**Hand-over after the visit to the racing team**

They want a ready-built 5-inch FPV racing quadcopter to sell to their pilots, 300 a year. It ships assembled, without battery or radio receiver.

**Flying**
- 20 N of thrust from each rotor.
- Heats last up to 90 s on one six-cell pack: 22.2 V, about 1300 mAh, 220 g, with a female XT60 plug.
- No more than 400 g without the pack.
- Pilots look 45 to 50 degrees upward in level hover, and set the angle by hand at the track.
- All rotors must stop if the radio link is lost.

**Size**
- With propellers fitted and no pack, it goes into a case compartment 320 x 320 x 80 mm.

**Crashes**
- It often lands upside down. Its highest point must take 200 N without lasting damage.
- If one limb of the frame is bent, the pilot changes that limb alone, with hand tools, and leaves the electronics assembled.

**Parts the team already stocks, which must fit**
- Motors with four M3 threads on a 16 mm circle.
- Control boards with M3 holes at 20 x 20 mm.
- Cameras 14 mm wide with an M2 thread in each side.
- Receivers up to 20 x 12 x 4 mm, added by the buyer.

**Race control**
- Marshals on both sides of the track tell craft apart by coloured light. The pilot changes the colour without tools.

**Where it works**
- Outdoors on grass, in dry weather, 5 to 35 °C.

**Who makes it**
- A small sheet-metal and machine shop that also prints plastic parts and assembles boards. It has no fibre laminate and no rubber-like printing material, and it will not build moulds for this number.

---

## What the brief turns into

I allow 360 g for the craft and 220 g for the pack, so 0.58 kg flies.

- Hover: 0.58 x 9.81 / 4 = 1.4 N a rotor.
- Full thrust: 80 N / 0.58 kg = 138 m/s². The pack and its 15 g guard then pull on the strap with 0.235 x 138 = 32 N.
- Upside-down landing: 200 N on the highest point.
- Supply: four motors at 45 A make 180 A in short punches.

## Fitting four discs into 320 mm

A 5.1-inch propeller sweeps 131 mm. Motors on a 154 mm square give 154 + 131 = 285 mm overall and 23 mm between discs. The battery plug, 16.4 mm wide, trails between the rear discs.

| Choice | Taken | Alternative | Why it loses |
|---|---|---|---|
| Rotor layout | X | plus | One rotor sits before the camera |
| Frame | four arms between two plates | one-piece cross | One bent limb scraps the frame |
| Tie between front and rear arm | strip on edge, 1.5 x 18, with windows | the same strip flat | Second moment 3 mm⁴ instead of 530, across a window |
| Arm material | aluminium 7075-T6 | printed PA12 | About forty times less stiff |
| Pack | under the frame | on top | It would cover the boards and take every upside-down landing |

## Arms that bend before they break

The arms run at 37.5 degrees to the cross axis and meet the body at its corners, which leaves the middle free for the boards. Each is 8 wide and 5 thick, with slots 3.6 wide to save mass.

- **Stress.** The weakest section is the inner end of the last slot, 57.7 mm from the motor: 20 x 57.7 / (4.4 x 5²/6) = 63 MPa, against a yield of about 500.
- **Sag.** The free length is 73 mm. FL³/3EI gives 0.43 mm for a solid arm and 0.79 mm for one slotted throughout; the real arm lies between.
- **Ringing.** With about 40 g at the tip, those stiffnesses give 171 and 127 Hz. Hover needs 30,500 x √(1.4/20) = 8,070 rpm, or 134 Hz, so hovering can excite the arm. Balanced propellers and the controllers' silicone grommets only soften this, so it stays open: the gyro's log of a hover must show it harmless, or the arm loses its long slots, for 171 Hz.

Two M3 screws hold each root, 14.7 mm apart along the arm. They react 20 x 75.4 / 14.7 = 103 N at the inner screw and 123 N at the outer. A pressed dowel, 2.5 x 8, stands 1.5 mm out of each face and locates the arm in both plates.

The side braces also serve as skids. Brace and arm interlock with 0.2 mm of play, and a 2 mm spring pin through each joint takes that play out.

A solid brace would hide the light strips from a marshal level with the craft, so each has four windows, 22 x 7.5, at the height of the LEDs.

- **View.** The outer windows open from 28 to 50 mm off the middle. Square from the side they show five of the seven LEDs in each row, whose centres lie 36 to 48 mm off it.
- **Strength.** The rail below the windows is 8 high. With 200 N halfway between the pins, 112 mm apart, that rail alone would see 200 x 112 / 4 / (1.5 x 8²/6) = 350 MPa, against a yield of about 500.

## A 25 mm storey for boards, camera and antenna

The boards stack on four M3 screws: speed controller, flight controller, then an interconnect board with the video transmitter. The tallest sockets end 23.9 mm above the middle plate, so the standoffs are 25 mm long.

The camera pod and tail holder slide onto the standoffs by slit collars, and the plates trap them. PA12 doesn't stretch, so the slits supply the spring. The receiver is taped under the front of the top plate, where 20 x 12 x 4 mm stays free.

## Landing on the fin or the pack

The fin tip is the highest point, 72 mm above ground and about 14 mm above the antenna. The tip overhangs the fin's base by 5.7 mm, so 200 N pulls the front screws with 200 x 5.7 / 38 = 30 N and presses the top plate with 230 N, 4 mm behind centre.

The plate is 12.4 wide and 2 thick at its waist. With hinged ends it would see 3,860 N mm / 8.27 mm³ = 466 MPa; with built-in ends, 230. The screwed ends lie between. That is close enough to yield to need a test. The plate would also sag 0.6 to 2.5 mm, and the transmitter's antenna socket lies 1.8 mm below. If it stays bent or touches, it must be made 3 mm thick; a much wider waist would reach over the light sockets, which stand higher still.

Upright, the craft lands on the pack. A stone 10 mm across would press a bare pack with 200 N / 79 mm² = 2.5 N/mm². A guard, 38 x 76 and 2 thick, is therefore strapped beneath it. If it spreads those 200 N over its whole length, its 33 mm waist sees 200 x 76 / 8 / (33 x 2²/6) = 86 MPa. The strap lies in that waist, so the guard can't slide out. Without a pack it is strapped against the pad, and the skids reach just below the strap.

## Rotors and camera tilt

| | Needed | Available |
|---|---|---|
| Rotor power at 20 N | 492 W ideal (T^1.5/√(2ρA)) | 0.22 N m x 3,194 rad/s = 703 W at 30,500 rpm |
| Rotor torque | 0.154 N m ideal (492 W / 3,194 rad/s) | 45 A x 0.0049 N m/A = 0.22 N m |
| Bearing thrust | 20 N | about 50 N, a quarter of the static rating of size 684 |
| Camera tilt | 4.5 g x 138 m/s² x 5 mm = 3 N mm at full thrust | friction of two M2 screws, tens of N mm |

There is no reducer. The thrust relies on a propeller efficiency of 492/703 = 70%, which is high for this size, so 20 N is in doubt. Unless the stand shows it, a motor of lower KV must draw more torque from the 45 A.

## Who makes what

| Piece | Material | Process and what it asks |
|---|---|---|
| Arm | 7075-T6, 5 mm | laser-cut, then holes, dowel seat and brace slot milled; one shape turned over for the other hand |
| Side brace | 7075-T6, 1.5 mm | laser-cut with its windows, pin holes drilled in one jig |
| Top plate, battery guard | 7075-T6, 2 mm | laser-cut; the guard is deburred all round to spare the pack |
| Bottom and middle plate | 6061-T6, 2 mm | laser-cut, dowel and nut holes drilled in a jig; the middle plate's clinch nuts need the softer sheet |
| Standoff | 6061-T6 | turned, knurled and tapped at both ends |
| Pod, fin, tail holder | PA12 | powder-printed without moulds; hollows need an exit for powder |
| Battery pad | rubber, 2 mm | laser-cut, self-adhesive |
| Interconnect board, LED strips | FR4 | etched by a board maker; LEDs reflowed, through-hole sockets soldered by hand |

Bought: 2207.5 motors of 1950 KV, three-blade propellers, controllers, camera, transmitter, antenna, regulator, capacitor, plug, strap and fasteners.

## Wires that survive a tug

Two 12 AWG leads run from the XT60 to the speed controller. A cable tie clamps them into the tail holder, so a pull stops there. A 2 s punch at 180 A warms them by 168 W/m x 2 s / 11.4 J/(m K) = 29 K.

Three leads from each motor run along the top of its arm. An eight-wire harness joins the two controllers. Each arm carries 14 addressable LEDs on the flank that faces its side brace. Four strips take 4 x 0.4 = 1.6 A from a 3 A regulator, and each unplugs from the interconnect board.

## Building and repairing

1. Press the nuts into the middle plate and lock the stack screws to it.
2. Pin front and rear arm to each brace and press in the dowels. With the frame on its back, lay both sides on the middle plate, add the bottom plate and screws, and run on the standoffs.
3. Fit LED strips and motors, then the boards from the bottom up, soldering the power leads at the first.
4. Slide on pod and tail holder, plug in the camera and tie the battery leads.
5. Close with top plate and fin; add pad, guard and strap. Test through a current limiter, and fit the propellers last.

To change an arm, open the strap and take off the guard, undo the eight plate screws and lift off the bottom plate. Unscrew the motor, which stays on its leads, cut the tapes, unplug the light, lift that side's two arms, dowels and all, off the middle plate together and drive out one pin. The boards stay on the middle plate.

## Against the brief

| Target | Verdict |
|---|---|
| 20 N a rotor | to be tested on a thrust stand |
| 90 s heat | to be tested; 80% of 1.3 Ah at 40 A gives 94 s |
| 400 g without pack | to be weighed on the first: the budget is 322 g with the pack's guard, and the metal frame may bring it to about 360 |
| 320 x 320 x 80 mm | met: 285 x 285 x 72, with the guard strapped on |
| Camera 45 to 50 degrees | met: 44 to 52, turned by hand once a key has eased the two side screws |
| Stop on lost link | to be tested on every craft, and again with the buyer's receiver; the failsafe is a setting |
| 200 N on the highest point | to be tested |
| One limb changed alone | met, if the spare arm comes with its dowel and light strip fitted |
| Stocked motors, boards, cameras, receivers, packs | met: M3 holes on a 16 mm circle and at 20 x 20, a 14 mm camera seat, 20 x 12 x 4 mm for the receiver and a male XT60. Not shown for the pack's size: the team must say whether it stays within the guard's 38 x 76 |
| Coloured light, both sides | met for the view: from either side, a marshal level with the craft sees 10 of the 14 LEDs on each strip through the braces' windows. To be tested: the colour is changed by radio, which is a setting of the flight controller |
| Dry grass, 5 to 35 °C | to be tested; the boards are open, so rain is excluded |

The first two points stay open; the third is a trade-off I keep:
- Punches exceed the plug's 60 A rating, and there is no fuse or switch. Pulling the plug isolates the craft. The plug's maker must confirm 2 s at 180 A; otherwise the current limit comes down, at the cost of thrust, or the team must agree to a larger plug.
- Upside down, the antenna lies about on the line from fin tip to rear propeller nuts, so it may touch the ground. A taller fin, for which the case leaves 8 mm, or a shorter mast must clear it.
- The battery pad covers the key window to the stack screws and must be peeled off to use it.

One risk I don't keep: with a pack fitted, upright landings fall on the pack, and a crushed or pierced lithium pack can catch fire. The guard strapped beneath it is there to spread the blow and keep stones out. Before release it must be proven in drop tests with the team's own pack, which must not overhang it.

design.py (build123d, millimetres) builds the pieces and their assembly, and ends with product, the parts list, where each made piece names the folder of its shop programs. Its other words: bodies: what moves as one, the first standing still; joins: how the copies of a body hold; joints: a tree, each at 0 in the pose drawn; holds_by: the pair that keeps a setting, or hand, or load; flexible: thin and springy; cables: drawn only; order: each copy with the way it comes from, and how far; show: about six seconds of the product at work; in_place: wound, tied or threaded where it sits; yearly: how many are made in a year; spec: the ratings, loads, sizes and flows of such a product; drives: what moves each axis; tools: tool points with their payload; balances: it walks, flies, swims or balances. Part 1 of 2:

FILE: design.py
"""5-inch FPV racing quadcopter. The nose points to -y; the craft stands on its two side braces."""
import functools
import math

from build123d import *


# Frame
MOTOR_XY = 77  # true X, 218 across the diagonal
ARM_ANGLE = 37.5  # from the cross axis
ARM_W = 8
ARM_T = 5
PLATE_T = 2
Z_BOTTOM = 8
Z_ARM = Z_BOTTOM + PLATE_T
Z_MIDDLE = Z_ARM + ARM_T
Z_DECK = Z_MIDDLE + PLATE_T
M3_HOLE = 3.2
POST_X, POST_Y = 15, 34
POST_D, POST_H = 5, 25
POST_THREAD, POST_CORE, POST_CHAMFER, POST_MOUTH = 9, 2.5, 0.2, 0.15  # thread depth at each end, its tap drill and the chamfers
Z_TOP = Z_DECK + POST_H
Z_ROOF = Z_TOP + PLATE_T
EAR_R = 4  # plate round each standoff screw
ROOT_X, ROOT_Y = 6.5, 21  # second screw of each arm
ROOT_END, ROOT_BUTT, ROOT_GAP = 16.5, 27, 0.5  # left and right arm end at the centre line, with room for the tolerance of their cut edges
PRESS_NUT_HOLE = 4.2
DOWEL_X, DOWEL_Y, DOWEL_D, DOWEL_L = 3, 24.7, 2.5, 8  # one in each arm locates it in both plates
DOWEL_SEAT, DOWEL_HOLE, DOWEL_MOUTH = 2.49, 2.6, 3.2  # reamed in the arm before anodising, drilled in the plates, and the lead-in of both
MOTOR_PCD, MOTOR_RELIEF = 16, 9  # 16 x 16 motor mount, M3
ARM_SLOTS = [(7, 14.5, 5), (17.5, 37, 3.6), (40, 59.5, 3.6)]  # from, to, width: lightening under the motor leads
LOBE_R, LOBE_INNER, LOBE_W = 13, 14.5, 10  # bumpers of the motor pad
FORK_R, FORK_W = 25, 10.5  # the lobe that carries the brace
BRACE_T, BRACE_H = 1.5, 18  # it reaches just below the closed strap
LIGHT_WINDOW, LIGHT_X, LIGHT_Z = (22, 7.5, 2), (-39, -13, 13, 39), 11.75  # in the brace, before the LED strips: length, height, corner radius; middles
BRACE_TIP = 15.5  # from the motor's axis
BRACE_LAP, BRACE_PLAY, NOTCH_R, SLOT_LEAD = 17.5, 0.2, 0.4, 0.5  # cross-lap of brace and arm, with room for the tolerance of both sheets
BRACE_SLOT = BRACE_T + BRACE_PLAY
NOTCH_X, NOTCH_EDGES = MOTOR_XY - BRACE_LAP + BRACE_PLAY, (Z_ARM - BRACE_PLAY, Z_MIDDLE + BRACE_PLAY)
PIN_R, PIN_D, PIN_L = 21, 2, 10  # a spring pin through fork and brace grips both, and carries pull and push without play
PIN_WALL, PIN_SLOT, PIN_CHAMFER = 0.4, 0.25, (0.2, 0.45)  # ISO 8752
BOTTOM_WAIST, MIDDLE_WAIST, TOP_WAIST = 16.5, 15, 6.2  # half widths
NOSE_Y = 30.5  # the lower plates are cut back to here for the camera
VENT_Y, VENT_R = 20.5, 7  # diamonds in the top plate
DECK_WINDOW = (12, 28)
KEY_WINDOW, WINDOW_R = 24, 3  # in the bottom plate, for a key to reach the stack screws
PAD_T, PAD_X, PAD_Y, PAD_WAIST, PAD_HOLE = 2, 11, 36.5, 14, 6.5
GUARD_T, GUARD_X, GUARD_Y = 2, 19, 38  # strapped beneath the pack, or against the pad without one
STRAP_W, STRAP_T = 20, 1.8

# Motor, 2207.5
BELL_D, BELL_Z, BELL_RIM, SEAT_Z, SEAT_D = 27, 5.5, 14.3, 19.2, 11
BASE_D, BASE_T, TUBE_D = 23, 3.5, 10.4
STATOR_D, STATOR_H, STATOR_Z, SLOTS = 22, 7.5, 6.3, 12
MAGNETS, MAGNET_T, AIR_GAP = 14, 1.6, 0.2
BEARING_BORE, BEARING_D, BEARING_W, BEARING_Z = 4, 9, 4, (1.9, 11.7)  # size 684
SHAFT_D, SHAFT_STUD, SHAFT_BORE, SHAFT_END = 5, 12.5, 2.5, 0.8
SHAFT_COLLAR, SPIDER_Z = 7, 16.2  # the propeller nut draws this collar up against the bell
SPOKES = 6
SLEEVE_END, SLEEVE_W, SLEEVE_H = 26, 7, 3

# Propeller, 5.1 inch, three blades
BLADES = 3
HUB_D, HUB_H, HUB_BORE = 13.4, 7, 5.1  # solid behind the blades' roots
HUB_DRAFT = 0.1  # off the radius, over the hub's height
BLADE_EDGE, EDGE_GROWTH, EDGE_CROWN, CAMBER = 0.4, 0.5, 0.4, 0.04  # the edges grow thicker and rounder toward the root
BLADE = [  # radius, leading edge (y, z), trailing edge y, blade angle, thickness; the root flares into the hub
    (3, 4.4, 5.4, -3, 25, 4.2),
    (7, 5.2, 6, -4, 29.5, 3.2),
    (10, 5.8, 6.5, -5.3, 32.5, 2.4),
    (14, 6.6, 6.8, -6.8, 33, 1.9),
    (19, 7.4, 7.1, -7.6, 31.5, 1.7),
    (26, 8, 7.1, -6.7, 29, 1.4),
    (34, 8.3, 6.6, -4.6, 26, 1.2),
    (42, 8.2, 5.9, -3.1, 23, 1),
    (50, 7.7, 4.9, -2, 20, 0.9),
    (57, 6.6, 3.8, -1.5, 18, 0.7),
    (61, 5.2, 3, -1.4, 17, 0.6),
    (63.7, 3.3, 2.1, -1.3, 16, 0.5),
    (65.5, 0.3, 1.1, -1.2, 15.5, 0.45)]
NUT_FLANGE, NUT_FLATS, NUT_H = 10.8, 8, 6

# Camera and its pod
CAMERA_TILT = 45
PIVOT_Y, PIVOT_Z = -38, 26  # a straight key passes in front of the standoffs
CAMERA_W, CAMERA_BACK, CAMERA_FRONT = 14, -6.4, 2.6  # nano size, along the optical axis from the side screws
LENS_D, LENS_FRONT, LENS_L = 13.4, 12.6, 6
POD_W, POD_FACE, POD_CHIN, POD_ROUND = 19.6, 13.6, 11, 1
CHIN_W, CHIN_RISE, CHIN_R, JAW_R, BROW_R, FLANK_R = 13.6, 4.5, 1.8, 3, 6, 5
GAP_LOW_R, GAP_HIGH_R = 1.8, 2.4  # blends between the nose and its collars
WINDOW_W, WINDOW_RISE = 14, 1.5
POCKET_LOW, POCKET_HIGH = 8.2, 9  # room for the camera to tilt
LINTEL_Z = 32  # the back is open up to here for the camera's wires
CHEEK_D, CHEEK_H = 4.4, 0.2  # the camera is clamped on a pad round each screw and clears the rest
COLLAR_D, COLLAR_H, COLLAR_BORE = 8.6, 5, 5.2
COLLAR_LEAD, SLIT, SLIT_ANGLE = 0.5, 0.8, 35  # each collar is slit at its outer side, turned toward the back, and springs over the knurl's crests of 5.2 to 5.3
M2_HOLE = 2.4

# Fin
FOOT_T, FOOT_EAR, FOOT_ROUND, COVE_R, TIP_R = 2.4, 4.2, 0.7, 3, 0.8
FIN_WALL = 1.4  # hollow, and open underneath
FIN = [  # height above the top plate, nose y, tail y, width at the nose, width at the tail
    (0, -38.6, 4, 13, 10),
    (3, -35.8, 4.5, 12.2, 9.6),
    (7, -29.4, 5.3, 11.5, 9),
    (12, -20.5, 6.6, 10.6, 8),
    (18, -10, 8.5, 8.8, 6.9),
    (23, -1.7, 10.4, 7, 5.9),
    (26.5, 4.2, 12, 5.8, 5.3),
    (28, 7.2, 12.2, 4.4, 4.2)]

# Tail holder and antenna
TAIL_H = 7.6
LEG_ARC = 64  # a leg behind each standoff stands on the middle plate, so that the two plates hold the piece between them
MAST_Y, MAST_TILT, MAST_L = 42, 45, 15  # where its axis leaves the bridge, and its length from there
MAST_D, MAST_NECK, MAST_CUP = 15, 12, 12
ANTENNA_D, ANTENNA_H, ANTENNA_SEAT, STEM_D, STEM_L = 11, 13, 11, 3.5, 6
ANTENNA_PLAY = 0.3
TONGUE_W, BARB, BARB_L = 4, 0.5, 1.4
EYE_X, EYE_Y, EYE_Z, EYE_L, EYE_LIP = 5, 42, 31.2, 6.4, 1.2  # saddle of the battery leads
TIE_W, TIE_T, TIE_HEAD, TIE_ROOM, TIE_BITE = 2.5, 1, (5, 4.7, 3.6), 0.5, 0.4  # a cable tie squeezes both leads into it

# Board stack, 20 x 20, M3
STACK_Y, STACK_PITCH = 2, 20
M3_NUT_H = 2.4
GROMMET_H, GROMMET_D, GROMMET_HOLE = 5, 5.6, 4
LOW_SPACER, HIGH_SPACER, SPACER_D = 2, 5, 5
ESC_W, ESC_L, ESC_T = 32, 34, 1.6
PHASE_X, PHASE_Y = 14.6, (11, 7, 3)
BATTERY_PAD_X, BATTERY_PAD_Y = 5, 15
FC_W, FC_T = 27, 1.2
HUB_BOARD_W, HUB_BOARD_T, HUB_BOARD_R = 28, 1, 3
Z_ESC_GROMMET = Z_DECK + M3_NUT_H
Z_FC_GROMMET = Z_ESC_GROMMET + GROMMET_H + LOW_SPACER
Z_ESC = Z_ESC_GROMMET + (GROMMET_H - ESC_T) / 2
Z_FC = Z_FC_GROMMET + (GROMMET_H - FC_T) / 2
Z_HUB_BOARD = Z_FC_GROMMET + GROMMET_H + HIGH_SPACER
Z_HUB_FACE = Z_HUB_BOARD + HUB_BOARD_T
SH_PITCH, SH_DEPTH, SH_H = 1, 4.2, 2.9  # JST SH
LED_PITCH, LED_SOCKET_W, LED_SOCKET_H, LED_SOCKET_L = 1.25, 5.5, 3.5, 5.5  # PicoBlade 53048-0310: three through-hole legs, no solder tabs
LED_SOCKET_X, LED_SOCKET_Y, LED_LEGS = 13.5, 2.9, 4.45  # its mouth, and its legs from there
LED_HOUSING_L, LED_CHEEK, LED_LEG = 4, (0.5, 1.2), 0.3
PLUG_OUT, PLUG_GRIP = 2.2, 0.04  # a plug stands out of its socket, and is this much wider than it
VTX_W, VTX_L = 13, 15
REGULATOR = (12, 15, 3.4)
WIRE_PAD_Y, WIRE_PAD_PITCH, FEED_PAD_Y = 12, 1.8, 9.4  # wire holes of the interconnect board: at its front and rear edge, and to the regulator
VIDEO_POLES, CAMERA_POLES, RECEIVER_POLES = 7, 3, 4
CAP_D, CAP_L, CAP_PITCH, CAP_Y, CAP_Z = 10, 16, 5, 22, 23.5
FOAM_W, FOAM_L, FOAM_T = 6, 7, 2.2  # tape that takes the capacitor's weight off its legs
XT60_W, XT60_T, XT60_L, XT60_PITCH, SHROUD_L = 15.6, 8.1, 15, 7.2, 9  # XT60, male
SEAM_WAVE, XT60_RIDGE, RIDGE_L = 1.4, 0.4, 1
GRIP_GROOVES, GROOVE = (2.4, 4.2, 6), (9, 0.8, 0.3)  # from the shroud; length, width, depth
XT60_AT, XT60_TURN = (-3, 95, 29.5), (3, 10, -3)

# Lights and tapes, by distance from the motor along the arm
STRIP_START, STRIP_L, STRIP_W, STRIP_T = 26, 40, 6, 0.8
LEDS, LED_STEP, LED_ROW, LED_L, LED_W, LED_H = 7, 4.7, 1.6, 4.2, 2.2, 2  # two rows of size 4020
LED_FIRST = 3.9
STRIP_PAD_X, STRIP_PAD_PITCH = 37.5, 1.6
CLEAR_TAPE, BLACK_TAPE, TAPE_T = (40, 53), (60.5, 67), 0.15
PHASE_D, BATTERY_D, SIGNAL_D, COAX_D = 1.7, 4.2, 0.8, 1.2
PHASE_OFFSET = 0.6
INSULATION = {"black": "#161618", "red": "#d8231c", "yellow": "#f2cf2a", "white": "#f0f0ee", "green": "#2a9a48"}

UP = (Align.CENTER, Align.CENTER, Align.MIN)
DOWN = (Align.CENTER, Align.CENTER, Align.MAX)
CORNERS = [(-1, -1), (1, -1), (1, 1), (-1, 1)]
ROTORS = ["front right", "front left", "rear left", "rear right"]
SPINS = [-1, 1, -1, 1]  # the front blades sweep outward
BLADE_ANGLES = [177.5, 13, 168, 180]
POSTS = [(sx * POST_X, sy * POST_Y) for sx, sy in CORNERS]
ROOTS = [(sx * ROOT_X, sy * ROOT_Y) for sx, sy in CORNERS]
DOWELS = [(sx * DOWEL_X, sy * DOWEL_Y) for sx, sy in CORNERS]
ARM_DOWEL = (DOWEL_X - MOTOR_XY, DOWEL_Y - MOTOR_XY)
STACK_HOLES = [(sx * STACK_PITCH / 2, sy * STACK_PITCH / 2) for sx, sy in CORNERS]
STACK = [(x, y + STACK_Y) for x, y in STACK_HOLES]
MOTOR_HOLES = [(MOTOR_PCD / 2, 0), (0, MOTOR_PCD / 2), (-MOTOR_PCD / 2, 0), (0, -MOTOR_PCD / 2)]
ARM_HOLES = [*MOTOR_HOLES, (POST_X - MOTOR_XY, POST_Y - MOTOR_XY), (ROOT_X - MOTOR_XY, ROOT_Y - MOTOR_XY)]
BRACE_HOLES = [(sx * (MOTOR_XY - PIN_R), Z_ARM + ARM_T / 2) for sx in (-1, 1)]
VIDEO_COLUMNS = [(k - VIDEO_POLES // 2) * WIRE_PAD_PITCH for k in range(VIDEO_POLES)]
LED_SPOTS = [(LED_FIRST + k * LED_STEP, row * LED_ROW) for row in (1, -1) for k in range(LEDS)]
COS, SIN = math.cos(math.radians(ARM_ANGLE)), math.sin(math.radians(ARM_ANGLE))
CAMERA_PLANE = Plane((0, PIVOT_Y, PIVOT_Z), (1, 0, 0), (0, -math.cos(math.radians(CAMERA_TILT)), math.sin(math.radians(CAMERA_TILT))))
MAST_PLANE = Plane((0, MAST_Y, Z_TOP), (1, 0, 0), (0, math.cos(math.radians(MAST_TILT)), math.sin(math.radians(MAST_TILT))))


def outline(corners):
    """A face through corners (x, y, radius)."""
    with BuildSketch() as sketch:
        Polygon(*[c[:2] for c in corners], align=None)
        for x, y, radius in corners:
            if radius:
                fillet(sketch.vertices().sort_by_distance((x, y, 0))[0], radius)
    return sketch.sketch


def both_sides(half):
    """Corners of the +x half, front to rear, and their mirror images."""
    return half + [(-x, y, r) for x, y, r in reversed(half) if x]


def four_ways(quarter):
    """Corners of the rear +x quarter, from the side to the rear, mirrored both ways."""
    return both_sides([(x, -y, r) for x, y, r in reversed(quarter) if y] + quarter)


def ear(x, y, radius, start, end):
    """Two corners that wrap an outline round a screw, from one outward direction to another."""
    step = math.radians(end - start) / 4
    turns = [math.radians(start) + k * step for k in (1, 3)]
    return [(x + radius * math.cos(a) / math.cos(step), y + radius * math.sin(a) / math.cos(step), radius - 0.2) for a in turns]


def sharp_edges(part):
    """Those at which two faces meet at an angle."""
    def sharp(edge):
        normals = [face.normal_at(edge @ 0.5) for face in part.faces() if edge in face.edges()]
        return normals[0].dot(normals[-1]) < 0.99

    return part.edges().filter_by(sharp)


def arm_edge(x, side):
    """The point at x on an arm's edge, from the motor's axis; side 1 is toward the brace."""
    return x, x * SIN / COS - side * ARM_W / 2 / COS


def arm_outline():
    """The rear left arm, about the motor's axis. Turned over, it is the other hand."""
    def root(x, y, radius):
        return x - MOTOR_XY, y - MOTOR_XY, radius

    half = LOBE_W / 2
    bumpers = [(LOBE_R, -half, 4), (LOBE_R, half, 4.5), (half, half, 3), (half, LOBE_R, 3), (-half, LOBE_R, 3), (-half, half, 3), (-LOBE_INNER, half, 3.5)]
    outer_edge = [(*arm_edge(-LOBE_INNER, -1), 6), (*arm_edge(POST_X + EAR_R + 0.6 - MOTOR_XY, -1), 4)]
    foot = [root(POST_X - EAR_R, POST_Y + EAR_R, 3.9), root(POST_X - EAR_R, NOSE_Y - 1, 3), root(ROOT_GAP / 2, ROOT_BUTT, 1), root(ROOT_GAP / 2, ROOT_END, 1), root(ROOT_X + EAR_R, ROOT_END, 3)]
    inner_edge = [(*arm_edge(POST_X - 2 - MOTOR_XY, 1), 6), (*arm_edge(-FORK_W, 1), 6)]
    fork = [(-FORK_W / 2, -FORK_R, 4), (FORK_W / 2, -FORK_R, 4), (FORK_W / 2 + 1, -half - 3, 4)]
    return outline(bumpers + outer_edge + foot + inner_edge + fork)


def arm_blank():
    """As it is cut from the sheet."""
    with BuildSketch() as blank:
        add(arm_outline())
        Circle(MOTOR_RELIEF / 2, mode=Mode.SUBTRACT)
        for start, end, width in ARM_SLOTS:
            with PolarLocations((start + end) / 2, 1, 180 + ARM_ANGLE):
                SlotOverall(end - start, width, mode=Mode.SUBTRACT)
    return blank.sketch


def make_arm():
    with BuildPart() as arm:
        with BuildSketch():
            add(arm_blank())
            with Locations((0, -FORK_R)):
                SlotCenterToCenter(2 * (FORK_R - BRACE_LAP), BRACE_SLOT, rotation=90, mode=Mode.SUBTRACT)
                RegularPolygon(BRACE_SLOT / 2 + SLOT_LEAD, 4, mode=Mode.SUBTRACT)
        extrude(amount=ARM_T)
        with Locations(*ARM_HOLES):
            Hole(M3_HOLE / 2)
        with Locations((*ARM_DOWEL, ARM_T)):
            CounterSinkHole(DOWEL_SEAT / 2, DOWEL_MOUTH / 2, counter_sink_angle=90)
        with Locations(Plane.YZ * Pos(-PIN_R, ARM_T / 2)):
            Cylinder(PIN_D / 2, 2 * FORK_W, mode=Mode.SUBTRACT)
    return arm.part


def brace_outline():
    """Lies flat as it is cut: x along the craft, y up."""
    tip, (low, high) = MOTOR_XY - BRACE_TIP, NOTCH_EDGES
    return outline(both_sides([(tip, 0, 6), (tip, low, 1), (NOTCH_X, low, NOTCH_R), (NOTCH_X, high, NOTCH_R), (tip, high, 1), (tip, BRACE_H, 1.5)]))


def make_side_brace():
    with BuildPart() as brace:
        with BuildSketch():
            add(brace_outline())
            with Locations(*[(x, LIGHT_Z) for x in LIGHT_X]):
                RectangleRounded(*LIGHT_WINDOW, mode=Mode.SUBTRACT)
        extrude(amount=BRACE_T)
        with Locations(*BRACE_HOLES):
            Hole(PIN_D / 2)
    return brace.part


def lower_plate_outline(waist):
    x, y = POST_X + EAR_R, POST_Y + EAR_R
    return outline(four_ways([(waist, ROOT_Y, 20), (x, POST_Y - EAR_R, 6), (x, y, 3.9), (POST_X - EAR_R, y, 3.9), (POST_X - EAR_R, NOSE_Y, 3)]))


def make_bottom_plate():
    with BuildPart() as plate:
        with BuildSketch():
            add(lower_plate_outline(BOTTOM_WAIST))
            with Locations((0, STACK_Y)):
                RectangleRounded(KEY_WINDOW, KEY_WINDOW, WINDOW_R, mode=Mode.SUBTRACT)
        extrude(amount=PLATE_T)
        with Locations(*POSTS, *ROOTS):
            Hole(M3_HOLE / 2)
        with Locations(*[(x, y, PLATE_T) for x, y in DOWELS]):
            CounterSinkHole(DOWEL_HOLE / 2, DOWEL_MOUTH / 2, counter_sink_angle=90)
    return plate.part


def make_middle_plate():
    with BuildPart() as plate:
        with BuildSketch():
            add(lower_plate_outline(MIDDLE_WAIST))
            with Locations((0, STACK_Y)):
                RectangleRounded(*DECK_WINDOW, WINDOW_R, mode=Mode.SUBTRACT)
        extrude(amount=PLATE_T)
        with Locations(*POSTS, *STACK):
            Hole(M3_HOLE / 2)
        with Locations(*ROOTS):
            Hole(PRESS_NUT_HOLE / 2)
        with Locations(*[Plane((x, y, 0), z_dir=(0, 0, -1)) for x, y in DOWELS]):
            CounterSinkHole(DOWEL_HOLE / 2, DOWEL_MOUTH / 2, counter_sink_angle=90)
    return plate.part


def make_top_plate():
    with BuildPart() as plate:
        with BuildSketch():
            add(outline(four_ways([(TOP_WAIST, 15, 35), *ear(POST_X, POST_Y, EAR_R, -36, 113), (0, POST_Y - 2, 18)])))
            with Locations((0, VENT_Y), (0, -VENT_Y)):
                RectangleRounded(VENT_R * math.sqrt(2), VENT_R * math.sqrt(2), 2.5, rotation=45, mode=Mode.SUBTRACT)
        extrude(amount=PLATE_T)
        with Locations(*POSTS):
            Hole(M3_HOLE / 2)
    return plate.part


def make_standoff():
    """M3 in both ends. Diamond-knurled from end to end on the lathe, and drawn plain"""
    with BuildPart() as post:
        Cylinder(POST_D / 2, POST_H, align=UP)
        chamfer(post.edges().filter_by(GeomType.CIRCLE), POST_CHAMFER)
        Hole(POST_CORE / 2)
        with Locations((0, 0, 0), (0, 0, POST_H - POST_THREAD)):
            Cylinder(1.5, POST_THREAD, align=UP, mode=Mode.SUBTRACT)
        chamfer([face.inner_wires()[0].edge() for face in post.faces().filter_by(Axis.Z).sort_by(SortBy.AREA)[-2:]], POST_MOUTH)
    return post.part


def make_battery_pad():
    with BuildPart() as pad:
        with BuildSketch():
            add(outline(four_ways([(PAD_WAIST, ROOT_Y + 4, 4), (PAD_X, POST_Y - 4, 4), (PAD_X, PAD_Y + 0.5, 2), (PAD_X / 2, PAD_Y - 2.2, 4)])))
        extrude(amount=PAD_T)
        with Locations(*ROOTS):
            Hole(PAD_HOLE / 2)  # for the heads of the arm screws
    return pad.part


def make_battery_guard():
    """The strap runs round its waist."""
    waist = STRAP_W / 2 + 0.5
    with BuildPart() as guard:
        with BuildSketch():
            add(outline(four_ways([(BOTTOM_WAIST, waist, 2), (GUARD_X, waist + GUARD_X - BOTTOM_WAIST, 2), (GUARD_X, GUARD_Y, 4)])))
        extrude(amount=GUARD_T)
    return guard.part


def collar_room(sx, height):
    """Bore, lead-in and slit of a collar that stands on z = 0; sx is its side of the craft."""
    with BuildPart() as room:
        Cylinder(COLLAR_BORE / 2, height, align=UP)
        Cone(COLLAR_BORE / 2 + COLLAR_LEAD, COLLAR_BORE / 2, COLLAR_LEAD, align=UP)
        with PolarLocations(0, 1, 90 - sx * (90 - SLIT_ANGLE)):
            Box(COLLAR_D, SLIT, height, align=(Align.MIN, Align.CENTER, Align.MIN))
    return room.part


def make_camera_pod():
    """Built where it stands in the craft."""
    side, back, deep = POD_W / 2, -POST_Y + COLLAR_D / 2, POST_H + POD_FACE
    front, out = -POST_Y - COLLAR_D / 2, POST_X + COLLAR_D / 2
    chin, slope = CAMERA_PLANE.from_local_coords((0, -POD_CHIN, POD_FACE)), math.tan(math.radians(CAMERA_TILT))
    with BuildPart() as pod:
        with BuildSketch(Plane.XY.offset(Z_DECK)):
            add(outline(both_sides([(side, chin.Y - 1, 0), (side, front, FLANK_R), (out, front, 4.2), (out, back, 4.2)])))
        extrude(amount=POST_H)
        with BuildSketch(Plane.YZ):
            add(outline([(0, Z_TOP, 0), (chin.Y + (Z_TOP - chin.Z) * slope, Z_TOP, BROW_R), (chin.Y, chin.Z, CHIN_R), (chin.Y + (chin.Z - Z_DECK) / slope, Z_DECK, BROW_R), (0, Z_DECK, 0)]))
        extrude(amount=POD_W + 1, both=True, mode=Mode.INTERSECT)
        with BuildSketch(CAMERA_PLANE):
            jaw = CHIN_RISE - POD_CHIN
            add(outline(both_sides([(CHIN_W / 2 - 1, -POD_CHIN - 1, 0), (CHIN_W / 2 + CHIN_RISE, jaw, JAW_R), (2 * POD_W, jaw, 0), (2 * POD_W, 2 * POD_W, 0)])))
        extrude(amount=deep, both=True, mode=Mode.INTERSECT)
        fillet(sharp_edges(pod.part), POD_ROUND)
        with BuildSketch(Plane.XZ):
            for sx in (-1, 1):
                low, high = Z_DECK + COLLAR_H, Z_TOP - COLLAR_H
                add(outline([(sx * side, low, GAP_LOW_R), (sx * 2 * POD_W, low, 0), (sx * 2 * POD_W, high, 0), (sx * side, high, GAP_HIGH_R)][::sx]))
        extrude(amount=-chin.Y, mode=Mode.SUBTRACT)
        for sx in (-1, 1):
            with Locations((sx * POST_X, -POST_Y, Z_DECK), (sx * POST_X, -POST_Y, Z_TOP - COLLAR_H)):
                add(collar_room(sx, COLLAR_H + 1), mode=Mode.SUBTRACT)
        with BuildSketch(CAMERA_PLANE):
            with Locations((0, WINDOW_RISE / 2)):
                SlotCenterToCenter(WINDOW_RISE, WINDOW_W, rotation=90)
        extrude(amount=POD_FACE + 1, mode=Mode.SUBTRACT)
        with BuildSketch(CAMERA_PLANE.offset(CAMERA_FRONT + 1.5)):
            with Locations((0, (POCKET_HIGH - POCKET_LOW) / 2)):
                Rectangle(CAMERA_W + 2 * CHEEK_H, POCKET_LOW + POCKET_HIGH)
        extrude(amount=-deep, mode=Mode.SUBTRACT)
        with Locations((0, back, LINTEL_Z)):
            Box(CAMERA_W + 2 * CHEEK_H, COLLAR_D / 2, COLLAR_H, align=DOWN, mode=Mode.SUBTRACT)
        with Locations(*[Plane((sx * CAMERA_W / 2, PIVOT_Y, PIVOT_Z), z_dir=(sx, 0, 0)) for sx in (-1, 1)]):
            Cone(CHEEK_D / 2, CHEEK_D / 2 + 4 * CHEEK_H, CHEEK_H, align=UP)
        with Locations(CAMERA_PLANE.origin):
            Cylinder(M2_HOLE / 2, POD_W + 1, rotation=(0, 90, 0), mode=Mode.SUBTRACT)
    return pod.part


def fin_body(rows):
    with BuildPart() as body:
        for z, nose, tail, front, rear in rows:
            with BuildSketch(Plane.XY.offset(z)):
                add(outline(both_sides([(front / 2, nose, 0.42 * front), (rear / 2, tail, 0.42 * rear)])))
        loft()
    return body.part


def make_fin():
    """Stands on z = 0, the top plate's upper face."""
    body = fin_body(FIN)
    plan = outline(both_sides([(0, -POST_Y - 6.4, 11), (7.5, -POST_Y - 3, 8), *ear(POST_X, -POST_Y, FOOT_EAR, -102, 31), (9, -16, 5), (3, -12, 0)]))
    with BuildPart() as fin:
        Box(4 * POST_X, 4 * POST_Y, FOOT_T, align=UP)
        add(body)
        fillet(fin.faces().filter_by(Plane.XY).sort_by(Axis.Z)[1].inner_wires()[0].edges(), COVE_R)
        with BuildSketch():
            add(plan)
            offset(amount=-FOOT_ROUND - 0.1)
        extrude(amount=FOOT_T + 2 * COVE_R, mode=Mode.INTERSECT)
        foot = extrude(plan, amount=FOOT_T, mode=Mode.PRIVATE)
        add(foot.fillet(FOOT_ROUND, foot.edges().group_by(Axis.Z)[-1]))
        add(body)
        fillet(fin.edges().group_by(Axis.Z)[-1], TIP_R)
        add(fin_body([(z, nose + 2.6 * FIN_WALL, tail - FIN_WALL, front - 2 * FIN_WALL, rear - 2 * FIN_WALL) for z, nose, tail, front, rear in FIN[:-2]]), mode=Mode.SUBTRACT)
        with Locations(*POSTS[:2]):
            Hole(M3_HOLE / 2 + 0.1)
    return fin.part


def saddle_outline(grow=0):
    """What the cable tie lies on, about the middle between the two battery leads."""
    height = BATTERY_D + 2 * EYE_LIP + 2 * grow
    with BuildSketch() as sketch:
        RectangleRounded(2 * (EYE_X - TIE_BITE + grow) + BATTERY_D, height, BATTERY_D / 2 + grow)
    return sketch.sketch


def make_tail_holder():
    """Built where it stands in the craft."""
    low, cup, bore = Z_TOP - TAIL_H, MAST_L - MAST_CUP, (ANTENNA_D + ANTENNA_PLAY) / 2
    floor, saddle = MAST_L - ANTENNA_SEAT, Plane.XZ.offset(-EYE_Y).shift_origin((0, EYE_Y, EYE_Z))
    profile = Plane(MAST_PLANE.origin, MAST_PLANE.y_dir, MAST_PLANE.x_dir)
    with BuildPart() as tail:
        with BuildSketch(profile):
            add(outline([(0, -TAIL_H * 2, 0), (MAST_NECK / 2, -TAIL_H * 2, 0), (MAST_NECK / 2, cup - 2, 2.5), (MAST_D / 2, cup, 2.5), (MAST_D / 2, MAST_L, 1), (0, MAST_L, 0)]))
        revolve(axis=Axis(MAST_PLANE.origin, MAST_PLANE.z_dir))
        with Locations((0, POST_Y, low)):
            Box(2 * POST_X, 2 * POST_X, 2 * POST_X, align=(Align.CENTER, Align.MIN, Align.MIN), mode=Mode.INTERSECT)
        with BuildSketch(Plane.XY.offset(low)):
            add(outline(both_sides([(POST_X - 6, POST_Y - 0.5, 4), (POST_X, POST_Y - 4, 0), (POST_X, POST_Y + 4, 0), (POST_X - 5, POST_Y + 5.5, 4), (MAST_NECK / 2 - 0.5, EYE_Y + 1, 0)])))
            with Locations(*POSTS[2:]):
                Circle(COLLAR_D / 2)
        extrude(amount=TAIL_H)
        # Saddle, with the tie's way round it and a groove for each lead
        with BuildSketch(saddle):
            add(saddle_outline())
            Rectangle(2 * EYE_X + 1, TAIL_H, mode=Mode.INTERSECT)
            Rectangle(2 * EYE_X - 2, Z_TOP - EYE_Z - 2, align=(Align.CENTER, Align.MIN))
        extrude(amount=EYE_L / 2, both=True)
        with BuildSketch(saddle):
            add(saddle_outline(TIE_T + TIE_ROOM))
            add(saddle_outline(), mode=Mode.SUBTRACT)
        extrude(amount=TIE_W / 2 + TIE_ROOM, both=True, mode=Mode.SUBTRACT)
        with BuildSketch(saddle):
            with GridLocations(2 * EYE_X + BATTERY_D, 0, 2, 1):
                SlotCenterToCenter(BATTERY_D, BATTERY_D)
        extrude(amount=EYE_L / 2, both=True, mode=Mode.SUBTRACT)
        # Cup, with its tongue and barb
        with Locations(MAST_PLANE.offset(MAST_L)):
            Cylinder(bore, ANTENNA_SEAT, align=DOWN, mode=Mode.SUBTRACT)
            Cone(bore, bore + COLLAR_LEAD, COLLAR_LEAD, align=DOWN, mode=Mode.SUBTRACT)
            Cylinder(STEM_D / 2 + 0.25, MAST_L + 2 * TAIL_H, align=DOWN, mode=Mode.SUBTRACT)
            with Locations((0, MAST_D / 2)):
                with GridLocations(TONGUE_W + SLIT, 0, 2, 1):
                    Box(SLIT, MAST_D / 2, ANTENNA_SEAT - 1, align=DOWN, mode=Mode.SUBTRACT)
        top, hook = floor + ANTENNA_H, ANTENNA_D / 2 - BARB
        with BuildPart():
            with BuildSketch(profile):
                Polygon((bore, MAST_L - 2), (MAST_D / 2, MAST_L - 2), (MAST_D / 2, top + BARB_L), (bore + 0.2, top + BARB_L), (hook, top + 0.2), (hook, top), (bore, top), align=None)
            revolve(axis=Axis(MAST_PLANE.origin, MAST_PLANE.z_dir))
            with Locations(MAST_PLANE):
                Box(TONGUE_W, MAST_D, 2 * MAST_L, align=(Align.CENTER, Align.MIN, Align.MIN), mode=Mode.INTERSECT)
        for x, y in POSTS[2:]:
            with Locations((x, y, low)):
                add(collar_room(x / POST_X, TAIL_H), mode=Mode.SUBTRACT)
            with BuildSketch(Plane((x, y, 0), Vector(1, 0, 0).rotate(Axis.Z, 90 - LEG_ARC / 2), Vector(0, -1, 0).rotate(Axis.Z, 90 - LEG_ARC / 2))):
                Polygon((COLLAR_BORE / 2 + COLLAR_LEAD, Z_DECK), (COLLAR_D / 2, Z_DECK), (COLLAR_D / 2, low + 1), (COLLAR_BORE / 2, low + 1), (COLLAR_BORE / 2, Z_DECK + COLLAR_LEAD), align=None)
            revolve(axis=Axis((x, y, 0), (0, 0, 1)), revolution_arc=LEG_ARC)
    return tail.part


# The bought propeller, 5.1 x 4.6, on the plane of its seat
def blade_line(row, side):
    """Points across a blade from leading to trailing edge: side 1 its back, -1 its face, 0 its camber line."""
    x, y0, z0, y1, angle, thick = row
    edge = max(BLADE_EDGE, EDGE_GROWTH * (thick - 2 * BLADE_EDGE))
    points, inset, drop = [], abs(side) * EDGE_CROWN * edge, (y0 - y1) * math.tan(math.radians(angle))
    for u in (0, 0.08, 0.2, 0.35, 0.5, 0.65, 0.82, 1):
        depth = edge + (thick - edge) * math.sin(math.pi * u ** 0.7)
        points.append((x, y0 - inset + (y1 - y0 + 2 * inset) * u, z0 - drop * u + 4 * CAMBER * (y0 - y1) * u * (1 - u) + side * depth / 2))
    return points


@functools.cache
def make_propeller_ccw():
    sections = []
    for row in BLADE:
        back, middle, face = (blade_line(row, side) for side in (1, 0, -1))
        with BuildLine() as section:
            Spline(*back)
            ThreePointArc(back[-1], middle[-1], face[-1])
            Spline(*reversed(face))
            ThreePointArc(face[0], middle[0], back[0])
        sections.append(Face(section.wire()))
    with BuildPart() as blade:
        loft(sections)
    with BuildPart() as propeller:
        Cone(HUB_D / 2, HUB_D / 2 - HUB_DRAFT, HUB_H, align=UP, rotation=(0, 0, 60))
        with PolarLocations(0, BLADES):
            add(blade.part)
        Cone(HUB_BORE / 2 + HUB_DRAFT, HUB_BORE / 2, HUB_H, align=UP, mode=Mode.SUBTRACT)
    return propeller.part


def make_propeller_cw():
    with BuildPart() as propeller:
        add(mirror(make_propeller_ccw(), Plane.XZ, mode=Mode.PRIVATE))
    return propeller.part


def make_interconnect_board():
    with BuildPart() as board:
        with BuildSketch():
            RectangleRounded(HUB_BOARD_W, HUB_BOARD_W, HUB_BOARD_R)
        extrude(amount=HUB_BOARD_T)
        with Locations(*STACK_HOLES):
            Hole(M3_HOLE / 2)
    return board.part


def make_led_strip():
    with BuildPart() as board:
        with BuildSketch():
            RectangleRounded(STRIP_L, STRIP_W, 0.5, align=(Align.MIN, Align.CENTER))
        extrude(amount=STRIP_T)
    return board.part


# The bought motor, part by part, about the middle of its mounting face
def ring(bore, outside, z, height):
    with BuildPart() as part:
        with BuildSketch(Plane.XY.offset(z)):
            Circle(outside / 2)
            Circle(bore / 2, mode=Mode.SUBTRACT)
        extrude(amount=height)
    return part.part


def turned(profile):
    """A solid of revolution about z through (radius, z)."""
    with BuildPart() as part:
        with BuildSketch(Plane.XZ):
            Polygon(*profile, align=None)
        revolve(axis=Axis.Z)
    return part.part


def make_motor_base():
    rim, tube, seat, top = BASE_D / 2, TUBE_D / 2, BEARING_D / 2, BEARING_Z[1] + BEARING_W
    with BuildPart() as base:
        add(turned([(seat, 0), (rim, 0), (rim, BASE_T - 0.5), (rim - 0.5, BASE_T), (tube + 0.5, BASE_T), (tube + 0.5, STATOR_Z), (tube, STATOR_Z), (tube, top), (seat, top),
                    (seat, BEARING_Z[1]), (seat - 0.5, BEARING_Z[1]), (seat - 0.5, BEARING_Z[0] + BEARING_W), (seat, BEARING_Z[0] + BEARING_W)]))
        with BuildSketch():
            with PolarLocations(MOTOR_PCD / 2 + 0.3, 4, 45):
                SlotOverall(6.5, 4, rotation=90)
        extrude(amount=BASE_T, mode=Mode.SUBTRACT)
        with Locations(*MOTOR_HOLES):
            Cylinder(1.5, BASE_T, align=UP, mode=Mode.SUBTRACT)
    return base.part


def make_motor_stator():
    with BuildPart() as core:
        with BuildSketch(Plane.XY.offset(STATOR_Z)):
            Circle(STATOR_D / 2)
            Circle(STATOR_D / 2 - 0.7, mode=Mode.SUBTRACT)
            with PolarLocations(STATOR_D / 2, SLOTS, 180 / SLOTS):
                Rectangle(3, 1.2, mode=Mode.SUBTRACT)
            Circle(TUBE_D / 2 + 1.2)
            with PolarLocations(8.3, SLOTS):
                Rectangle(4.6, 1.6)
            Circle(TUBE_D / 2, mode=Mode.SUBTRACT)
        extrude(amount=STATOR_H)
    return core.part


def make_motor_windings():
    with BuildPart() as coil:
        with BuildSketch(Plane.YZ.offset(6.6)):
            with Locations((0, STATOR_Z + STATOR_H / 2)):
                RectangleRounded(3.3, STATOR_H + 3, 1.4)
                Rectangle(1.6, STATOR_H, mode=Mode.SUBTRACT)
        extrude(amount=3.5)
    with BuildPart() as windings:
        with PolarLocations(0, SLOTS):
            add(coil.part)
        add(ring(12.4, 14.4, STATOR_Z - 1.2, 0.8))  # the links between the coils
    return windings.part


def make_motor_magnets():
    inner = STATOR_D + 2 * AIR_GAP
    with BuildPart() as magnets:
        add(ring(inner, inner + 2 * MAGNET_T, STATOR_Z, BELL_RIM - STATOR_Z))
        with PolarLocations(inner / 2, MAGNETS):
            Box(2 * MAGNET_T - 0.4, 1, 2 * BELL_RIM + 1, mode=Mode.SUBTRACT)  # 14 single magnets, drawn as one ring
    return magnets.part


def make_motor_flux_ring():
    return ring(STATOR_D + 2 * (AIR_GAP + MAGNET_T), BELL_D, BELL_Z, BELL_RIM - BELL_Z)


def spoked(profile, inner, outer, width, start, sweep):
    """A turned web of which only hub, rim and swept spokes are left."""
    with BuildPart() as web:
        add(turned(profile))
        with BuildSketch():
            Circle(outer)
            Circle(inner, mode=Mode.SUBTRACT)
            with PolarLocations((inner + outer) / 2, SPOKES, start):
                Rectangle(outer - inner + 3, width, rotation=sweep, mode=Mode.SUBTRACT)
        extrude(amount=SEAT_Z, mode=Mode.SUBTRACT)
    return web.part


def make_motor_cap():
    bore, seat, rim = SHAFT_D / 2, SEAT_D / 2, BELL_D / 2
    return spoked([(bore, 17.7), (seat, 17.7), (rim - 1.3, 15.7), (rim - 1.3, BELL_RIM), (rim, BELL_RIM), (rim, 15.7), (rim - 0.9, 16.6), (seat, 18.7), (seat, SEAT_Z), (bore, SEAT_Z)],
                  seat + 0.2, rim - 1.3, 1.1, 0, 12)


def make_motor_spider():
    bore, seat, rim = SHAFT_D / 2, SEAT_D / 2, BELL_D / 2 - 1.3
    return spoked([(bore, SPIDER_Z), (seat + 0.8, SPIDER_Z), (10.5, 15.6), (rim - 0.9, 15), (rim - 0.9, BELL_RIM), (rim, BELL_RIM), (rim, 15.7), (seat, 17.7), (bore, 17.7)],
                  seat + 1.2, rim - 0.9, 1.3, 24, -18)


def make_motor_shaft():
    bore, journal, stud, top, shoulder = SHAFT_BORE / 2, BEARING_BORE / 2, SHAFT_D / 2, SEAT_Z + SHAFT_STUD, BEARING_Z[1] + BEARING_W
    return turned([(bore, SHAFT_END), (journal, SHAFT_END), (journal, shoulder), (stud, shoulder), (SHAFT_COLLAR / 2, shoulder + 0.2), (SHAFT_COLLAR / 2, SPIDER_Z),
                   (stud, SPIDER_Z), (stud, top - 0.4), (stud - 0.4, top), (bore, top)])


def make_motor_end_screw():
    with BuildPart() as screw:
        add(turned([(0, -0.6), (2.6, -0.6), (3, -0.2), (3, SHAFT_END), (SHAFT_BORE / 2, SHAFT_END), (SHAFT_BORE / 2, 4.8), (0, 4.8)]))
        with BuildSketch(Plane.XY.offset(-0.6)):
            RegularPolygon(0.75, 6, major_radius=False)
        extrude(amount=1, mode=Mode.SUBTRACT)
    return screw.part


def make_motor_o_ring():
    with BuildPart() as seal:
        with Locations((0, 0, SHAFT_END + 0.4)):
            Torus(BEARING_BORE / 2 + 0.5, 0.5)
    return seal.part


def make_motor_lead_sleeve():
    """Heat-shrink over the three leads, along +x."""
    with BuildPart() as sleeve:
        with BuildSketch(Plane.YZ):
            RectangleRounded(SLEEVE_W, SLEEVE_H, 1.2, align=(Align.CENTER, Align.MIN))
        extrude(amount=SLEEVE_END)
        Cylinder(BASE_D / 2, SLEEVE_H, align=UP, mode=Mode.SUBTRACT)
    return sleeve.part


# Fasteners
def make_button_screw(length, d=3):
    """ISO 7380."""
    k = d / 3
    with BuildPart() as screw:
        with BuildSketch(Plane.XZ):
            with BuildLine():
                Polyline((1.3 * k, 1.65 * k), (0, 1.65 * k), (0, -length), (0.4 * d, -length), (d / 2, 0.1 * d - length), (d / 2, 0), (2.85 * k, 0), (2.85 * k, 0.3 * k))
                RadiusArc((2.85 * k, 0.3 * k), (1.3 * k, 1.65 * k), -3.2 * k)
            make_face()
        revolve(axis=Axis.Z)
        with BuildSketch(Plane.XY.offset(1.65 * k)):
            RegularPolygon(k, 6, major_radius=False)
        extrude(amount=-1.1 * k, mode=Mode.SUBTRACT)
    return screw.part


def make_camera_screw():
    """ISO 4762, M2 x 5."""
    with BuildPart() as screw:
        add(turned([(0, -5), (0.8, -5), (1, -4.8), (1, 0), (1.9, 0), (1.9, 1.8), (1.7, 2), (0, 2)]))
        with BuildSketch(Plane.XY.offset(2)):
            RegularPolygon(0.75, 6, major_radius=False)
        extrude(amount=-1.1, mode=Mode.SUBTRACT)
    return screw.part


def make_m3_nut():
    with BuildPart() as nut:
        with BuildSketch():
            RegularPolygon(2.75, 6, major_radius=False)
        extrude(amount=M3_NUT_H)
        add(turned([(1.5, 0), (2.7, 0), (3.3, 0.35), (3.3, M3_NUT_H - 0.35), (2.7, M3_NUT_H), (1.5, M3_NUT_H)]), mode=Mode.INTERSECT)
    return nut.part


def make_press_nut():
    return turned([(1.5, -0.9), (PRESS_NUT_HOLE / 2, -0.9), (PRESS_NUT_HOLE / 2, 0), (3.15, 0), (3.15, 1.5), (1.5, 1.5)])


def make_dowel():
    with BuildPart() as dowel:
        Cylinder(DOWEL_D / 2, DOWEL_L, align=UP)
        chamfer(dowel.edges().filter_by(GeomType.CIRCLE), DOWEL_D / 10)
    return dowel.part


def make_spring_pin():
    """As fitted; its slot faces -y, in the line of the load."""
    outside, (taper, lead) = PIN_D / 2, PIN_CHAMFER
    with BuildPart() as pin:
        add(turned([(outside - PIN_WALL, 0), (outside - taper, 0), (outside, -lead), (outside, lead - PIN_L), (outside - taper, -PIN_L), (outside - PIN_WALL, -PIN_L)]))
        Box(PIN_SLOT, PIN_D, PIN_L, align=(Align.CENTER, Align.MAX, Align.MAX), mode=Mode.SUBTRACT)
    return pin.part


def make_cable_tie():
    """Drawn tight round the saddle and both leads, and cut off at its head."""
    with BuildPart() as tie:
        with BuildSketch(Plane.XZ):
            add(saddle_outline(TIE_T))
            add(saddle_outline(), mode=Mode.SUBTRACT)
        extrude(amount=TIE_W / 2, both=True)
        with Locations((0, 0, -BATTERY_D / 2 - EYE_LIP)):
            Box(*TIE_HEAD, align=DOWN)
            Box(TIE_T, TIE_W, TIE_HEAD[2] + 1, align=DOWN)
    return tie.part


def make_propeller_nut():
    bore, flats = SHAFT_D / 2, NUT_FLATS / 2
    with BuildPart() as nut:
        with BuildSketch():
            RegularPolygon(flats, 6, major_radius=False)
        extrude(amount=NUT_H)
        add(turned([(bore, 0), (4.7, 0), (4.7, 3.7), (flats - 0.1, 4.3), (flats - 0.1, NUT_H - 0.6), (flats - 0.6, NUT_H), (3, NUT_H), (3, NUT_H - 0.5), (bore, NUT_H - 0.5)]), mode=Mode.INTERSECT)
        add(turned([(bore, 0), (NUT_FLANGE / 2, 0), (NUT_FLANGE / 2, 0.8), (flats - 0.2, 1.7), (bore, 1.7)]))
    return nut.part


# Bought electronics. Boards lie on z = 0, about the middle of their holes
def stack_board(width, length, thick):
    with BuildPart() as board:
        with BuildSketch():
            RectangleRounded(width, length, 2)
        extrude(amount=thick)
        with Locations(*STACK_HOLES):
            Hole(GROMMET_HOLE / 2)
    return board.part


def make_grommet(board):
    out, waist, flange = GROMMET_D / 2, GROMMET_HOLE / 2, (GROMMET_H - board) / 2
    return turned([(1.5, 0), (out, 0), (out, flange), (waist, flange), (waist, flange + board), (out, flange + board), (out, GROMMET_H), (1.5, GROMMET_H)])


def make_speed_controller():
    with BuildPart() as esc:
        add(stack_board(ESC_W, ESC_L, ESC_T))
        for z, align in ((ESC_T, UP), (0, DOWN)):
            with Locations((0, 0, z)):
                with Locations((9.3, 0), (-9.3, 0)):
                    with GridLocations(3.7, 4, 2, 3):
                        Box(3.3, 3.3, 0.9, align=align)  # 24 transistors
        with Locations((0, 0, ESC_T)):
            with GridLocations(5.4, 7, 2, 2):
                Box(4, 4, 0.9, align=UP)  # a processor for each motor
            with Locations((0, 9.5)):
                Box(6.3, 3.1, 0.8, align=UP)  # shunt
            with Locations((0, -10)):
                with GridLocations(2, 0, 6, 1):
                    Box(1.25, 2, 1.2, align=UP)
        with GridLocations(5.4, 7, 2, 2):
            Box(4, 4, 0.9, align=DOWN)  # gate drivers
    return esc.part


def make_solder_pad(length, width, height):
    with BuildPart() as pad:
        with BuildSketch():
            RectangleRounded(length, width, 0.45 * min(length, width))
        extrude(amount=height)
        fillet(pad.faces().sort_by(Axis.Z)[-1].edges(), 0.4 * min(length, width, 2 * height))
    return pad.part


def make_flight_controller():
    with BuildPart() as fc:
        add(stack_board(FC_W, FC_W, FC_T))
        with Locations((0, 0, FC_T)):
            Box(10, 10, 1.4, align=UP)  # processor
            with Locations((7.1, -2.5)):
                Box(3, 3, 0.9, align=UP)  # gyro and accelerometer
            with Locations((7.1, 2.5)):
                Box(3.2, 2.5, 0.8, align=UP)  # crystal
        with Locations((-2, 1)):
            Box(6.4, 9.7, 1.1, align=DOWN)  # display chip
        with Locations((7, 0)):
            Box(4, 4, 2, align=DOWN)  # coil of the 5 V converter
    return fc.part


def make_usb_socket():
    """Micro-B, its mouth at x = 0, facing +x."""
    with BuildPart() as usb:
        with BuildSketch(Plane.YZ):
            RectangleRounded(7.5, 2.5, 0.6, align=(Align.CENTER, Align.MIN))
        extrude(amount=-5)
        with BuildSketch(Plane.YZ):
            with Locations((0, 1.25)):
                RectangleRounded(6.9, 1.9, 0.4)
                Rectangle(5, 0.6, mode=Mode.SUBTRACT)
        extrude(amount=-3.5, mode=Mode.SUBTRACT)
    return usb.part


def plug_tongue(width, height):
    """The keyed section that plug and socket share."""
    return outline(both_sides([(width / 2 - 0.6, 0.5, 0), (width / 2 - 0.6, height - 1, 0), (width / 2 - 1.1, height - 0.5, 0)]))


def make_socket(width, height, depth=SH_DEPTH):
    """On z = 0, its mouth at x = 0, facing +x."""
    with BuildPart() as socket:
        Box(depth, width, height, align=(Align.MAX, Align.CENTER, Align.MIN))
        with BuildSketch(Plane.YZ):
            add(plug_tongue(width, height))
        extrude(amount=-3, mode=Mode.SUBTRACT)
    return socket.part


def make_led_socket():
    """Three legs leave its back between two low cheeks and bend down; their ends in the board are left off"""
    back = (Align.MAX, Align.CENTER, Align.MIN)
    with BuildPart() as socket:
        add(make_socket(LED_SOCKET_W, LED_SOCKET_H, LED_HOUSING_L))
        with GridLocations(0, LED_SOCKET_W - LED_CHEEK[0], 1, 2):
            Box(LED_SOCKET_L, *LED_CHEEK, align=back)
        with GridLocations(0, LED_PITCH, 1, 3):
            with Locations((LED_LEG / 2 - LED_LEGS, 0, 0)):
                Box(LED_LEG, LED_LEG, LED_SOCKET_H / 2, align=back)
            with Locations((-LED_HOUSING_L, 0, LED_SOCKET_H / 2 - LED_LEG)):
                Box(LED_LEGS - LED_HOUSING_L, LED_LEG, LED_LEG, align=back)
    return socket.part


def make_plug(width, height):
    with BuildPart() as plug:
        with Locations((0, 0, height / 2)):
            Box(PLUG_OUT, width - 0.2, height - 0.4, align=(Align.MIN, Align.CENTER, Align.CENTER))
        with BuildSketch(Plane.YZ):
            add(plug_tongue(width + PLUG_GRIP, height))
        extrude(amount=-2.8)
    return plug.part


def make_transmitter():
    with BuildPart() as vtx:
        Box(VTX_W, VTX_L, 0.8, align=UP)
        with Locations((0, -1.8, 0.8)):
            Box(VTX_W - 1.5, VTX_L - 5, 1.5, align=UP)  # shield can
        with Locations((0, VTX_L / 2 - 1.8, 0.8)):
            Cylinder(1.3, 2, align=UP)  # U.FL socket
    return vtx.part


def make_regulator():
    with BuildPart() as regulator:
        Box(*REGULATOR, align=DOWN)
        fillet(regulator.edges().filter_by(Axis.Y), 1)
    return regulator.part


def make_capacitor():
    """Along y, with its legs bent out to the battery pads."""
    reach = CAP_Y - STACK_Y - BATTERY_PAD_Y - 1.7
    with BuildPart() as leg:
        for out, x in ((0, CAP_PITCH / 2), (reach, BATTERY_PAD_X - 0.5)):
            with BuildSketch(Plane.XZ.offset(out)):
                with Locations((x, 0)):
                    Circle(0.3)
        loft()
    with BuildPart() as capacitor:
        with Locations(Plane.XZ):
            Cylinder(CAP_D / 2, CAP_L, align=DOWN)
        fillet(capacitor.edges().filter_by(GeomType.CIRCLE), 0.6)
        add(leg.part)
        add(leg.part, rotation=(0, 180, 0))
    return capacitor.part


def make_capacitor_tape():
    """As the can squeezes it, by a third."""
    with BuildPart() as tape:
        with BuildSketch(Plane.XZ):
            Rectangle(FOAM_W, FOAM_T, align=(Align.CENTER, Align.MIN))
            with Locations((0, CAP_Z - Z_DECK)):
                Circle(CAP_D / 2, mode=Mode.SUBTRACT)
        extrude(amount=-FOAM_L)
    return tape.part


def make_led():
    with BuildPart() as led:
        Box(LED_L, LED_W, LED_H, align=UP)
        chamfer(led.edges().filter_by(Axis.Z), 0.3)
    return led.part


def make_camera():
    """Looks along +z; its side screws lie on x."""
    with BuildPart() as camera:
        with BuildSketch(Plane.XY.offset(CAMERA_BACK)):
            RectangleRounded(CAMERA_W, CAMERA_W, 1.5)
        extrude(amount=CAMERA_FRONT - CAMERA_BACK)
        lens, neck = LENS_D / 2, LENS_FRONT - LENS_L
        add(turned([(0, CAMERA_FRONT), (5.5, CAMERA_FRONT), (5.5, neck), (lens, neck), (lens, LENS_FRONT - 0.4), (lens - 0.4, LENS_FRONT),
                    (5.6, LENS_FRONT), (5.2, LENS_FRONT - 0.6), (3.2, LENS_FRONT - 1), (3.2, LENS_FRONT - 2), (0, LENS_FRONT - 2)]))
        with GridLocations(CAMERA_W, 0, 2, 1):
            Cylinder(1, 7, rotation=(0, 90, 0), mode=Mode.SUBTRACT)
    return camera.part


def make_camera_glass():
    with BuildPart() as glass:
        with BuildSketch(Plane.XZ):
            with BuildLine():
                Polyline((0, LENS_FRONT - 0.2), (0, LENS_FRONT - 2), (3.2, LENS_FRONT - 2), (3.2, LENS_FRONT - 1))
                RadiusArc((3.2, LENS_FRONT - 1), (0, LENS_FRONT - 0.2), -6.8)
            make_face()
        revolve(axis=Axis.Z)
    return glass.part

def make_antenna():
    with BuildPart() as antenna:
        Cylinder(ANTENNA_D / 2, ANTENNA_H, align=UP)
        fillet(antenna.edges().filter_by(GeomType.CIRCLE), 0.8)
        Cylinder(STEM_D / 2, STEM_L, align=DOWN)
    return antenna.part


def xt60_seam():
    """The shroud's side of its wavy seam with the body, as a prism."""
    with BuildPart() as room:
        with BuildSketch():
            add(outline(both_sides([(XT60_W, 0, 0), (XT60_W, SHROUD_L, 0), (XT60_PITCH / 2, SHROUD_L, 6), (0, SHROUD_L - SEAM_WAVE, 4)])))
        extrude(amount=XT60_T, both=True)
    return room.part


def make_xt60_body():
    """Along +y from the shroud's rear face; plus is on the flat side, +x."""
    def section(wall):
        x, z = XT60_W / 2 - wall, XT60_T / 2 - wall
        return outline([(x, -z, 0.4), (x, z, 0.4), (2.6 - x, z, 0.4), (-x, z - 2.4, 0.4), (-x, 2.4 - z, 0.4), (2.6 - x, -z, 0.4)])

    with BuildPart() as body:
        with BuildSketch(Plane.XZ.offset(-SHROUD_L)):
            add(section(0))
        extrude(amount=-XT60_L)
        with BuildSketch(Plane.XZ.offset(-SHROUD_L - RIDGE_L)):
            add(section(-XT60_RIDGE))
        extrude(amount=RIDGE_L + SEAM_WAVE)
        add(xt60_seam(), mode=Mode.SUBTRACT)
        with Locations(*[(0, SHROUD_L + y, side * (XT60_T - GROOVE[2]) / 2) for y in GRIP_GROOVES for side in (-1, 1)]):
            Box(*GROOVE, mode=Mode.SUBTRACT)
        with BuildSketch(Plane.XZ.offset(-SHROUD_L - XT60_L)):
            add(section(0.9))
        extrude(amount=8, mode=Mode.SUBTRACT)
        with Locations(Plane.XZ):
            with GridLocations(XT60_PITCH, 0, 2, 1):
                Cylinder(1.75, SHROUD_L + XT60_L, align=DOWN, mode=Mode.SUBTRACT)
    return body.part


def make_xt60_pin():
    with BuildPart() as pin:
        with Locations(Plane.XZ.offset(-3)):
            Cylinder(1.75, SHROUD_L + XT60_L - 4, align=DOWN)
        fillet(pin.edges().sort_by(Axis.Y)[-1], 1)
    return pin.part


def make_xt60_shroud():
    with BuildPart() as shroud:
        with BuildSketch(Plane.XZ):
            RectangleRounded(XT60_W - 0.4, XT60_T, 3.4)
        with BuildSketch(Plane.XZ.offset(-SHROUD_L)):
            RectangleRounded(XT60_W + 2 * XT60_RIDGE, XT60_T + 2 * XT60_RIDGE, 3)
        loft()
        add(xt60_seam(), mode=Mode.INTERSECT)
        with Locations(Plane.XZ):
            with GridLocations(XT60_PITCH, 0, 2, 1):
                Cylinder(2.5, SHROUD_L, align=DOWN, mode=Mode.SUBTRACT)
    return shroud.part


def make_strap():
    """Drawn shut without a battery, its tail doubled underneath; the rest of its 250 mm is left off"""
    inside = PLATE_T + PAD_T + GUARD_T
    with BuildPart() as strap:
        with BuildSketch(Plane.XZ):
            with Locations((0, Z_ARM - inside / 2)):
                RectangleRounded(2 * (BOTTOM_WAIST + 2 + STRAP_T), inside + 2 * STRAP_T, 3.5)
                RectangleRounded(2 * (BOTTOM_WAIST + 2), inside, 1.7, mode=Mode.SUBTRACT)
            with Locations((0, Z_ARM - inside - 1.5 * STRAP_T - 0.2)):
                RectangleRounded(2 * BOTTOM_WAIST, STRAP_T, 0.6)
            with Locations((BOTTOM_WAIST - 2, Z_ARM - inside - STRAP_T)):
                Rectangle(1.5, 1)
        extrude(amount=STRAP_W / 2, both=True)
    return strap.part


def make_tape(span, proud):
    """A band round arm, motor leads and LED strip: x toward the strip, y up, z along the arm."""
    edge, middle, leads = ARM_W / 2, Z_ARM + ARM_T / 2, Z_MIDDLE + PHASE_D + 0.1
    out, low = edge + STRIP_T + proud, middle - STRIP_W / 2
    with BuildPart() as tape:
        with BuildSketch():
            inner = Polygon((-edge, Z_ARM), (edge, low), (edge + STRIP_T, low), (out, middle - LED_ROW - LED_W / 2), (out, middle + LED_ROW + LED_W / 2), (edge + STRIP_T, middle + STRIP_W / 2 + 0.5),
                            (PHASE_OFFSET + 1.5 * PHASE_D, leads), (PHASE_OFFSET - 1.5 * PHASE_D, leads), (-edge, Z_MIDDLE), align=None)
            offset(amount=TAPE_T, kind=Kind.INTERSECTION)
            add(inner, mode=Mode.SUBTRACT)
        extrude(amount=(span[1] - span[0]) / 2, both=True)
    return tape.part


# Places
def inward(corner):
    return Vector(-corner[0] * COS, -corner[1] * SIN, 0)


def sideward(corner):
    """Across the arm, toward its LED strip."""
    return Vector(corner[0] * SIN, -corner[1] * COS, 0)


def on_arm(corner, along, across, z):
    return Vector(corner[0] * MOTOR_XY, corner[1] * MOTOR_XY, z) + inward(corner) * along + sideward(corner) * across


def arm_place(corner):
    sx, sy = corner
    return Plane(on_arm(corner, 0, 0, Z_ARM if sx == sy else Z_MIDDLE), (sx, 0, 0), (0, 0, sx * sy)).location


def tape_place(corner, span):
    return Plane(on_arm(corner, sum(span) / 2, 0, 0), sideward(corner), sideward(corner).cross(Vector(0, 0, 1))).location


def socket_place(x, y, z, facing, under=False):
    return Pos(x, y + STACK_Y, z) * Rot(0, 0, facing) * Rot(180 * under, 0, 0)


MOTORS = [Pos(on_arm(c, 0, 0, Z_MIDDLE)) for c in CORNERS]
BELLS = [place * Rot(0, 0, angle) for place, angle in zip(MOTORS, BLADE_ANGLES)]
STRIPS = [Plane(on_arm(c, STRIP_START, ARM_W / 2, Z_ARM + ARM_T / 2), inward(c), sideward(c)).location for c in CORNERS]
